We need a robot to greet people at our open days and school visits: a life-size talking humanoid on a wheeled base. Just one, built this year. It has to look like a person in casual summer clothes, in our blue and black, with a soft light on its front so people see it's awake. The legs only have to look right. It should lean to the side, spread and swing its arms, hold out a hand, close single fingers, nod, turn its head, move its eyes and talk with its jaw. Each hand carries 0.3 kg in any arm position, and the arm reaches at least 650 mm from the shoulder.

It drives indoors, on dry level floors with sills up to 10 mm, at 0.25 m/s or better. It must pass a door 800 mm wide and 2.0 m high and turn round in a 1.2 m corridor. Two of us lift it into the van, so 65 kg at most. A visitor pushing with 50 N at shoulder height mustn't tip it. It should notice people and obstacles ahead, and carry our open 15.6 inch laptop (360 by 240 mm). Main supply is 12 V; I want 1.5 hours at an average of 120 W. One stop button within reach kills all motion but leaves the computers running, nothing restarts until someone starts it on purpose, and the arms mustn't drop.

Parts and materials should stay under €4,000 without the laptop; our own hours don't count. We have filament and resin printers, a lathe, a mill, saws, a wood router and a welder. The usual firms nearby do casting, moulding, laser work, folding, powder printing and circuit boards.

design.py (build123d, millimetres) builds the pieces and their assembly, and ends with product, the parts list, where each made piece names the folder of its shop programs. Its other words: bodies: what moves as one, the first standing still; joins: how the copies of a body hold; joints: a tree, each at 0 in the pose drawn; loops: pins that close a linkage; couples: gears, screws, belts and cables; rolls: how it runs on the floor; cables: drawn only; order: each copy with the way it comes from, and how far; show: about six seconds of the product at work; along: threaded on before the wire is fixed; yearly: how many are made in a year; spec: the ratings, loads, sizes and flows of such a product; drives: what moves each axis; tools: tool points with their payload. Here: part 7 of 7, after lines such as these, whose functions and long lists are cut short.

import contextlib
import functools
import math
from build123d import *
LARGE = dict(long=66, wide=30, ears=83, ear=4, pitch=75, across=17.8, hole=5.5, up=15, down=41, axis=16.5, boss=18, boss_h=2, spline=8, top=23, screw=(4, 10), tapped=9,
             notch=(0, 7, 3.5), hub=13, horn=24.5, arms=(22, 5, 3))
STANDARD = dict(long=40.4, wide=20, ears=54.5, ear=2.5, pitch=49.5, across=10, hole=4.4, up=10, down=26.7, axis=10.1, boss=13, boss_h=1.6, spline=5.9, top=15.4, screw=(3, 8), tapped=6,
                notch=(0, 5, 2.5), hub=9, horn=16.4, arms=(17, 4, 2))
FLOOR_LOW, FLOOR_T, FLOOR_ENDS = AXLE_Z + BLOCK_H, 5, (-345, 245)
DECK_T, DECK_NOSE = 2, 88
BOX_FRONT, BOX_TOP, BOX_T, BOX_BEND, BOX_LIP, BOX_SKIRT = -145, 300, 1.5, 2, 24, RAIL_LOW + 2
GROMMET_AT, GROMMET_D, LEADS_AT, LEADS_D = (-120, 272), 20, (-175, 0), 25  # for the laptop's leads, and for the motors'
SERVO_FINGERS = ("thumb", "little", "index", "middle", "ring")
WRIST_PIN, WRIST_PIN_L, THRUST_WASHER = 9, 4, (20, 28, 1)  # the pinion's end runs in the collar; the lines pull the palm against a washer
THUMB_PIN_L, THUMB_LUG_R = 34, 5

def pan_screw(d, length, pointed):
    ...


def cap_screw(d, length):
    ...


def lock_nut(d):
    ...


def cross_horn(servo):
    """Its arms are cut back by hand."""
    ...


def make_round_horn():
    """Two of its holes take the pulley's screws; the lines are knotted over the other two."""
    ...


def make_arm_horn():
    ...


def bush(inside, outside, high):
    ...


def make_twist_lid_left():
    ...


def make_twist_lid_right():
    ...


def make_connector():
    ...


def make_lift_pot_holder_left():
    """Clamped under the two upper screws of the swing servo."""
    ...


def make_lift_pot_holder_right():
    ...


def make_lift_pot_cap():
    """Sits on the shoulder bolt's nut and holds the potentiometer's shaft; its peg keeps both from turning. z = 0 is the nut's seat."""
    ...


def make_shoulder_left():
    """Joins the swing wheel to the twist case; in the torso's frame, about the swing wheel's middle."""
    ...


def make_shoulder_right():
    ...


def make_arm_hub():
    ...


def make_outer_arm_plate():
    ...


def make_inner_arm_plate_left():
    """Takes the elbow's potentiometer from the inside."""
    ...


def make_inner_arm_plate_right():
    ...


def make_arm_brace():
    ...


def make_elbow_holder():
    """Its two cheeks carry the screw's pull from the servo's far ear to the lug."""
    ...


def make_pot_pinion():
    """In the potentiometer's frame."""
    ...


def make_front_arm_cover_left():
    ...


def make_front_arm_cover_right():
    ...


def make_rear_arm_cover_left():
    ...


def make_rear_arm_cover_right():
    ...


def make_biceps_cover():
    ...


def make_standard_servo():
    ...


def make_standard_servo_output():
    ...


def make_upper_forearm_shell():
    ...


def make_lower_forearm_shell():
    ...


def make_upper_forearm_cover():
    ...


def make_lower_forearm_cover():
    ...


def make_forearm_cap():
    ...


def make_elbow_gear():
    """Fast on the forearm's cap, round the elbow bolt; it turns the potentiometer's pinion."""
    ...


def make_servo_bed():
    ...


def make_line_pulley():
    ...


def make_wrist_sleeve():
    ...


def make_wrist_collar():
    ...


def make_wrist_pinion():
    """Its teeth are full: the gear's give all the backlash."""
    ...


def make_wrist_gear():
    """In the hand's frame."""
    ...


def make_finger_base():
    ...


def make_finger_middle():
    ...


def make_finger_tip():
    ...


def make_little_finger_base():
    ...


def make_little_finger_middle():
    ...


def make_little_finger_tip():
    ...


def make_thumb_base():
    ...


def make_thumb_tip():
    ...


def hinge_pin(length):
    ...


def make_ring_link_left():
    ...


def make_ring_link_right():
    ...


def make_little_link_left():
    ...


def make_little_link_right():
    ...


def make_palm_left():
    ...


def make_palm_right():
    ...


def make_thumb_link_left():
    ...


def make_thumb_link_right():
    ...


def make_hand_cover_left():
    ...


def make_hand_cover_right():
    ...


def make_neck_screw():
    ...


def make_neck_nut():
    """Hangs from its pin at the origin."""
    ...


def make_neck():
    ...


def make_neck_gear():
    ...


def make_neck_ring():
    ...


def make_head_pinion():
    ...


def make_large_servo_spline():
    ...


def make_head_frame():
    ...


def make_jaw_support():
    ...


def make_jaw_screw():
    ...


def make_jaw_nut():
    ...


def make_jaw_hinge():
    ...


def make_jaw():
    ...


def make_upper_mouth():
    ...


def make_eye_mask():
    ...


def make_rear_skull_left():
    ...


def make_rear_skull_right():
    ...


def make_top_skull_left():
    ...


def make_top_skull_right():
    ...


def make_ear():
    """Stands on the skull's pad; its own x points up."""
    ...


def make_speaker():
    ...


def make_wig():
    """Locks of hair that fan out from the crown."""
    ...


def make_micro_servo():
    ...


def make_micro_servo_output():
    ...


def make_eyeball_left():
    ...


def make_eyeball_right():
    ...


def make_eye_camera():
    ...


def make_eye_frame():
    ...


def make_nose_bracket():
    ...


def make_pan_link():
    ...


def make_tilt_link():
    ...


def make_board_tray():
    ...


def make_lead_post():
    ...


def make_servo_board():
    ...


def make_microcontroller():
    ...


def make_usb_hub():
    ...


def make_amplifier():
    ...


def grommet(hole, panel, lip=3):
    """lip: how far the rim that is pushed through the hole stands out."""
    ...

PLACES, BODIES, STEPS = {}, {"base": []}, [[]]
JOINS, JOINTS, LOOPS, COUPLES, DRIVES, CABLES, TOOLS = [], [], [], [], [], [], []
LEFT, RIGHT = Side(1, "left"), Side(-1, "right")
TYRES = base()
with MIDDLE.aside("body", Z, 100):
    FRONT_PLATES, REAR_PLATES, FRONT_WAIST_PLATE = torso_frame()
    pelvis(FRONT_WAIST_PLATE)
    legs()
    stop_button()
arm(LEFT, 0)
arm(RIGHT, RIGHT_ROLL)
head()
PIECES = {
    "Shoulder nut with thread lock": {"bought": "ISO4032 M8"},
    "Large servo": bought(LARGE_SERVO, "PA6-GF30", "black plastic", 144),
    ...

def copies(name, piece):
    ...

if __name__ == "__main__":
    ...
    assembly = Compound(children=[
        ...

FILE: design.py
        *copies("Twist lid left", make_twist_lid_left()),  # Twist lid left
        *copies("Twist lid right", make_twist_lid_right()),  # Twist lid right
        *copies("Connector", make_connector()),  # Connector
        *copies("Lift pot holder left", make_lift_pot_holder_left()),  # Lift pot holder left
        *copies("Lift pot holder right", make_lift_pot_holder_right()),  # Lift pot holder right
        *copies("Lift pot cap", make_lift_pot_cap()),  # Lift pot cap
        *copies("Shoulder left", make_shoulder_left()),  # Shoulder left
        *copies("Shoulder right", make_shoulder_right()),  # Shoulder right
        *copies("Arm hub", make_arm_hub()),  # Arm hub
        *copies("Outer arm plate", make_outer_arm_plate()),  # Outer arm plate
        *copies("Inner arm plate left", make_inner_arm_plate_left()),  # Inner arm plate left
        *copies("Inner arm plate right", make_inner_arm_plate_right()),  # Inner arm plate right
        *copies("Arm brace", make_arm_brace()),  # Arm brace
        *copies("Elbow holder", make_elbow_holder()),  # Elbow holder
        *copies("Pot pinion", make_pot_pinion()),  # Pot pinion
        *copies("Front arm cover left", make_front_arm_cover_left()),  # Front arm cover left
        *copies("Front arm cover right", make_front_arm_cover_right()),  # Front arm cover right
        *copies("Rear arm cover left", make_rear_arm_cover_left()),  # Rear arm cover left
        *copies("Rear arm cover right", make_rear_arm_cover_right()),  # Rear arm cover right
        *copies("Biceps cover", make_biceps_cover()),  # Biceps cover
        *copies("Finger servo", make_standard_servo()),  # Finger servo
        *copies("Finger servo output", make_standard_servo_output()),  # Finger servo output
        *copies("Wrist servo", make_standard_servo()),  # Wrist servo
        *copies("Wrist servo output", make_standard_servo_output()),  # Wrist servo output
        *copies("Round horn", make_round_horn()),  # Round horn
        *copies("Cross horn", cross_horn(STANDARD)),  # Cross horn
        *copies("Upper forearm shell", make_upper_forearm_shell()),  # Upper forearm shell
        *copies("Lower forearm shell", make_lower_forearm_shell()),  # Lower forearm shell
        *copies("Upper forearm cover", make_upper_forearm_cover()),  # Upper forearm cover
        *copies("Lower forearm cover", make_lower_forearm_cover()),  # Lower forearm cover
        *copies("Forearm cap", make_forearm_cap()),  # Forearm cap
        *copies("Elbow gear", make_elbow_gear()),  # Elbow gear
        *copies("Servo bed", make_servo_bed()),  # Servo bed
        *copies("Line pulley", make_line_pulley()),  # Line pulley
        *copies("Wrist sleeve", make_wrist_sleeve()),  # Wrist sleeve
        *copies("Wrist collar", make_wrist_collar()),  # Wrist collar
        *copies("Wrist pinion", make_wrist_pinion()),  # Wrist pinion
        *copies("Wrist gear", make_wrist_gear()),  # Wrist gear
        *copies("Thrust washer", bush(*THRUST_WASHER)),  # Thrust washer
        *copies("Palm left", make_palm_left()),  # Palm left
        *copies("Palm right", make_palm_right()),  # Palm right
        *copies("Ring link left", make_ring_link_left()),  # Ring link left
        *copies("Ring link right", make_ring_link_right()),  # Ring link right
        *copies("Little link left", make_little_link_left()),  # Little link left
        *copies("Little link right", make_little_link_right()),  # Little link right
        *copies("Thumb link left", make_thumb_link_left()),  # Thumb link left
        *copies("Thumb link right", make_thumb_link_right()),  # Thumb link right
        *copies("Hand cover left", make_hand_cover_left()),  # Hand cover left
        *copies("Hand cover right", make_hand_cover_right()),  # Hand cover right
        *copies("Finger base", make_finger_base()),  # Finger base
        *copies("Finger middle", make_finger_middle()),  # Finger middle
        *copies("Finger tip", make_finger_tip()),  # Finger tip
        *copies("Little finger base", make_little_finger_base()),  # Little finger base
        *copies("Little finger middle", make_little_finger_middle()),  # Little finger middle
        *copies("Little finger tip", make_little_finger_tip()),  # Little finger tip
        *copies("Thumb base", make_thumb_base()),  # Thumb base
        *copies("Thumb tip", make_thumb_tip()),  # Thumb tip
        *copies("Finger pin", hinge_pin(17)),  # Finger pin
        *copies("Little pin", hinge_pin(15.5)),  # Little pin
        *copies("Thumb pin", hinge_pin(19)),  # Thumb pin
        *copies("Palm pin", hinge_pin(50)),  # Palm pin
        *copies("Thumb link pin", hinge_pin(THUMB_PIN_L)),  # Thumb link pin
        *copies("Large servo spline", make_large_servo_spline()),  # Large servo spline
        *copies("Large cross horn", cross_horn(LARGE)),  # Large cross horn
        *copies("Micro servo", make_micro_servo()),  # Micro servo
        *copies("Micro servo output", make_micro_servo_output()),  # Micro servo output
        *copies("Arm horn", make_arm_horn()),  # Arm horn
        *copies("Neck screw", make_neck_screw()),  # Neck screw
        *copies("Neck nut", make_neck_nut()),  # Neck nut
        *copies("Neck", make_neck()),  # Neck
        *copies("Neck gear", make_neck_gear()),  # Neck gear
        *copies("Neck ring", make_neck_ring()),  # Neck ring
        *copies("Head pinion", make_head_pinion()),  # Head pinion
        *copies("Head frame", make_head_frame()),  # Head frame
        *copies("Jaw support", make_jaw_support()),  # Jaw support
        *copies("Jaw screw", make_jaw_screw()),  # Jaw screw
        *copies("Jaw nut", make_jaw_nut()),  # Jaw nut
        *copies("Jaw hinge", make_jaw_hinge()),  # Jaw hinge
        *copies("Jaw", make_jaw()),  # Jaw
        *copies("Upper mouth", make_upper_mouth()),  # Upper mouth
        *copies("Eye mask", make_eye_mask()),  # Eye mask
        *copies("Rear skull left", make_rear_skull_left()),  # Rear skull left
        *copies("Rear skull right", make_rear_skull_right()),  # Rear skull right
        *copies("Top skull left", make_top_skull_left()),  # Top skull left
        *copies("Top skull right", make_top_skull_right()),  # Top skull right
        *copies("Ear", make_ear()),  # Ear
        *copies("Speaker", make_speaker()),  # Speaker
        *copies("Wig", make_wig()),  # Wig
        *copies("Eyeball left", make_eyeball_left()),  # Eyeball left
        *copies("Eyeball right", make_eyeball_right()),  # Eyeball right
        *copies("Eye camera", make_eye_camera()),  # Eye camera
        *copies("Eye frame", make_eye_frame()),  # Eye frame
        *copies("Nose bracket", make_nose_bracket()),  # Nose bracket
        *copies("Pan link", make_pan_link()),  # Pan link
        *copies("Tilt link", make_tilt_link()),  # Tilt link
        *copies("Board tray", make_board_tray()),  # Board tray
        *copies("Servo board", make_servo_board()),  # Servo board
        *copies("Microcontroller", make_microcontroller()),  # Microcontroller
        *copies("USB hub", make_usb_hub()),  # USB hub
        *copies("Amplifier", make_amplifier()),  # Amplifier
        *copies("Lead post", make_lead_post()),  # Lead post
        *copies("Box grommet", grommet(GROMMET_D, BOX_T)),  # Box grommet
        *copies("Deck grommet", grommet(LEADS_D, DECK_T, 1)),  # Deck grommet
        *copies("Floor grommet", grommet(LEADS_D, FLOOR_T, 1)),  # Floor grommet
        *copies("Lock nut M10", lock_nut(10)),  # Lock nut M10
        *copies("Pan screw M4x10", pan_screw(4, 10, False)),  # Pan screw M4x10
        *copies("Pan screw M5x10", pan_screw(5, 10, False)),  # Pan screw M5x10
        *copies("Pan screw M5x12", pan_screw(5, 12, False)),  # Pan screw M5x12
        *copies("Lock nut M6", lock_nut(6)),  # Lock nut M6
        *copies("Tapping screw 2.9x9.5", pan_screw(2.9, 9.5, True)),  # Tapping screw 2.9x9.5
        *copies("Pan screw M3x6", pan_screw(3, 6, False)),  # Pan screw M3x6
        *copies("Pan screw M3x8", pan_screw(3, 8, False)),  # Pan screw M3x8
        *copies("Tapping screw 3.9x9.5", pan_screw(3.9, 9.5, True)),  # Tapping screw 3.9x9.5
        *copies("Bolt M6x40", cap_screw(6, 40)),  # Bolt M6x40
        *copies("Bolt M6x100", cap_screw(6, 100)),  # Bolt M6x100
        *copies("Tapping screw 2.9x13", pan_screw(2.9, 13, True)),  # Tapping screw 2.9x13
        *copies("Tapping screw 2.9x6.5", pan_screw(2.9, 6.5, True)),  # Tapping screw 2.9x6.5
        *copies("Tapping screw 2.2x6.5", pan_screw(2.2, 6.5, True)),  # Tapping screw 2.2x6.5
        *copies("Tapping screw 2.2x9.5", pan_screw(2.2, 9.5, True)),  # Tapping screw 2.2x9.5
        *copies("Tapping screw 3.9x16", pan_screw(3.9, 16, True)),  # Tapping screw 3.9x16
        *copies("Tapping screw 2.9x16", pan_screw(2.9, 16, True)),  # Tapping screw 2.9x16
        *copies("Tapping screw 2.9x19", pan_screw(2.9, 19, True)),  # Tapping screw 2.9x19
        *copies("Tapping screw 2.9x22", pan_screw(2.9, 22, True)),  # Tapping screw 2.9x22
        *copies("Bolt M8x90", cap_screw(8, 90)),  # Bolt M8x90
        *copies("Tapping screw 3.9x19", pan_screw(3.9, 19, True)),  # Tapping screw 3.9x19
        *copies("Bolt M6x20", cap_screw(6, 20)),  # Bolt M6x20
        *copies("Bolt M6x50", cap_screw(6, 50)),  # Bolt M6x50
        *copies("Tapping screw 2.9x32", pan_screw(2.9, 32, True)),  # Tapping screw 2.9x32
        *copies("Bolt M8x70", cap_screw(8, 70)),  # Bolt M8x70
        *copies("Lock nut M8", lock_nut(8)),  # Lock nut M8
        *copies("Bolt M8x35", cap_screw(8, 35)),  # Bolt M8x35
        *copies("Bolt M8x65", cap_screw(8, 65)),  # Bolt M8x65
        *copies("Bolt M5x30", cap_screw(5, 30)),  # Bolt M5x30
        *copies("Lock nut M5", lock_nut(5)),  # Lock nut M5
        *copies("Pan screw M2x6", pan_screw(2, 6, False)),  # Pan screw M2x6
        *copies("Tapping screw 2.9x25", pan_screw(2.9, 25, True)),  # Tapping screw 2.9x25
        *copies("Tapping screw 2.9x38", pan_screw(2.9, 38, True)),  # Tapping screw 2.9x38
    ])

REST = {drive["joint"]: 0 for drive in DRIVES if "wheel" not in drive["joint"]}
RAISED = {"left lift": 18, "right lift": 30, "left swing": 35, "right swing": 15, "left elbow": 30, "right elbow": 25}
OFFERED = {"left swing": 60, "left twist": -15, "left elbow": 55, "left wrist": 80, "right swing": 40, "right twist": 30, "right elbow": 50, "right wrist": -60}
GRIP = {f"{side} {finger}": 40 if finger == "thumb" else 50 for side in ("left", "right") for finger in SERVO_FINGERS}

product = {
    "name": "An InMoov humanoid robot on a wheeled base",
    "yearly": 1,
    "pieces": PIECES,
    "bodies": BODIES,
    "joins": JOINS,
    "joints": JOINTS,  # a servo's output is a hinge without a range, though those with their own potentiometer turn 180 degrees only
    "loops": LOOPS,
    "couples": COUPLES,
    "drives": DRIVES,
    "tools": TOOLS,
    # Rails:
    #   12 V for the wheels, 16 A (22 A at peak): two 7 Ah batteries, a 15 A fuse each -> the left fuse block's bar -> 40 A relay -> the base controller's bridges -> the left minus block
    #   12 V for the logic, 4 A: the same bar -> 5 A fuse -> main switch -> base controller, depth camera (1 A) and the relays' coils
    #   6 V, left and right, 12 A each while that hand grips and that arm lifts (5.8 V at the boards): one 12 Ah battery with screw terminals -> 10 mm2 -> the right fuse block and minus block
    #     -> for each side a 25 A fuse, a 40 A relay and a 4 mm2 pair up its leg -> its servo board
    #     At stall a large servo takes 4 A, a finger or jaw servo 2.5, a wrist servo 2 and an eye servo 0.7; all of a side at once take 41 A, which its fuse bears for some seconds.
    #     Each plug has a resettable fuse that a stalled servo trips: it holds 2 A (large, 0.5 mm2), 1.1 A (standard, 0.34 mm2) or 0.35 A (eyes, 0.14 mm2).
    #     Each standard plug also has a shunt, which the microcontroller reads: a finger that meets its work is backed off to 0.5 A, 15 W for a whole hand.
    #   5 V, 4 A, from the base controller's logic supply: computer, rangers, and up the left leg the hub -> both microcontrollers, both eye cameras, amplifier
    # Belly lamp (0.3 A): 5 V and data from the right microcontroller, by a lead through both pelvis plates.
    # Stop button: up the left leg and down the right one, then through the start button to the coils of all four relays; the fourth holds them in.
    #   It cuts wheels and servos and leaves the computers running; they come live again only when it is released and the start button is pressed.
    # Each charging socket has a 3 A fuse of its own. The laptop's USB goes to the hub and the depth camera, its Ethernet to the computer, whose USB goes to the base controller.
    # Wheel motors (8 A, limited to 11 A): a bridge of the base controller each, by a 2.5 mm2 pair through floor and deck; their encoders: its inputs, by a four-core cable each.
    # Infrared and ultrasonic rangers: inputs of the base controller, by five leads along the right rail.
    # Finger, wrist, elbow, twist, swing and lift servos: their side's servo board, by ten leads in a loop behind the arm.
    # Waist: the left servo is the master, with the potentiometer, and is fed from two plugs of the left board; a crossed pair carries its drive to the motor of the right one.
    # Head turn, jaw and eye servos, eye cameras and speakers: nine leads through the neck, to servo boards, hub and amplifier.
    # Nod servo and motion sensor: through the middle opening of the back, to the right servo board and the left microcontroller.
    # Each joint's potentiometer: a lead back into its servo. Each servo board: a ribbon from its microcontroller, and one from its shunts back to the analogue inputs.
    # Depth camera: a supply cable and a USB cable, up the right leg. There are no brakes and no fans.
    "cables": CABLES,
    "rolls": {"along": [0, -1, 0], "wheels": TYRES},  # straight ahead only; it steers by running the sides apart
    "order": STEPS[0],
    "show": [
        {"light": True, "seconds": 0.5},
        {"move": {**REST, "roll": 300, **RAISED, "head turn": 30, "left eye pan": 15, "right eye pan": 15}, "seconds": 1.6},
        {"move": {**REST, "roll": 300, **RAISED, **OFFERED, "waist": 8, "nod": 10, "eye tilt": 12, "jaw": 12}, "seconds": 1.4},
        {"move": {**REST, "roll": 300, **RAISED, **OFFERED, **GRIP, "waist": -8, "head turn": -35, "left eye pan": -15, "right eye pan": -15}, "seconds": 1.4},
        {"move": {**REST, "roll": 150, **RAISED}, "seconds": 0.8},
        {"move": {**REST, "roll": 0}, "seconds": 1},
    ],
    "spec": {"grams": 50000, "volts": 12, "watts": 120, "run_hours": 1.5},
}
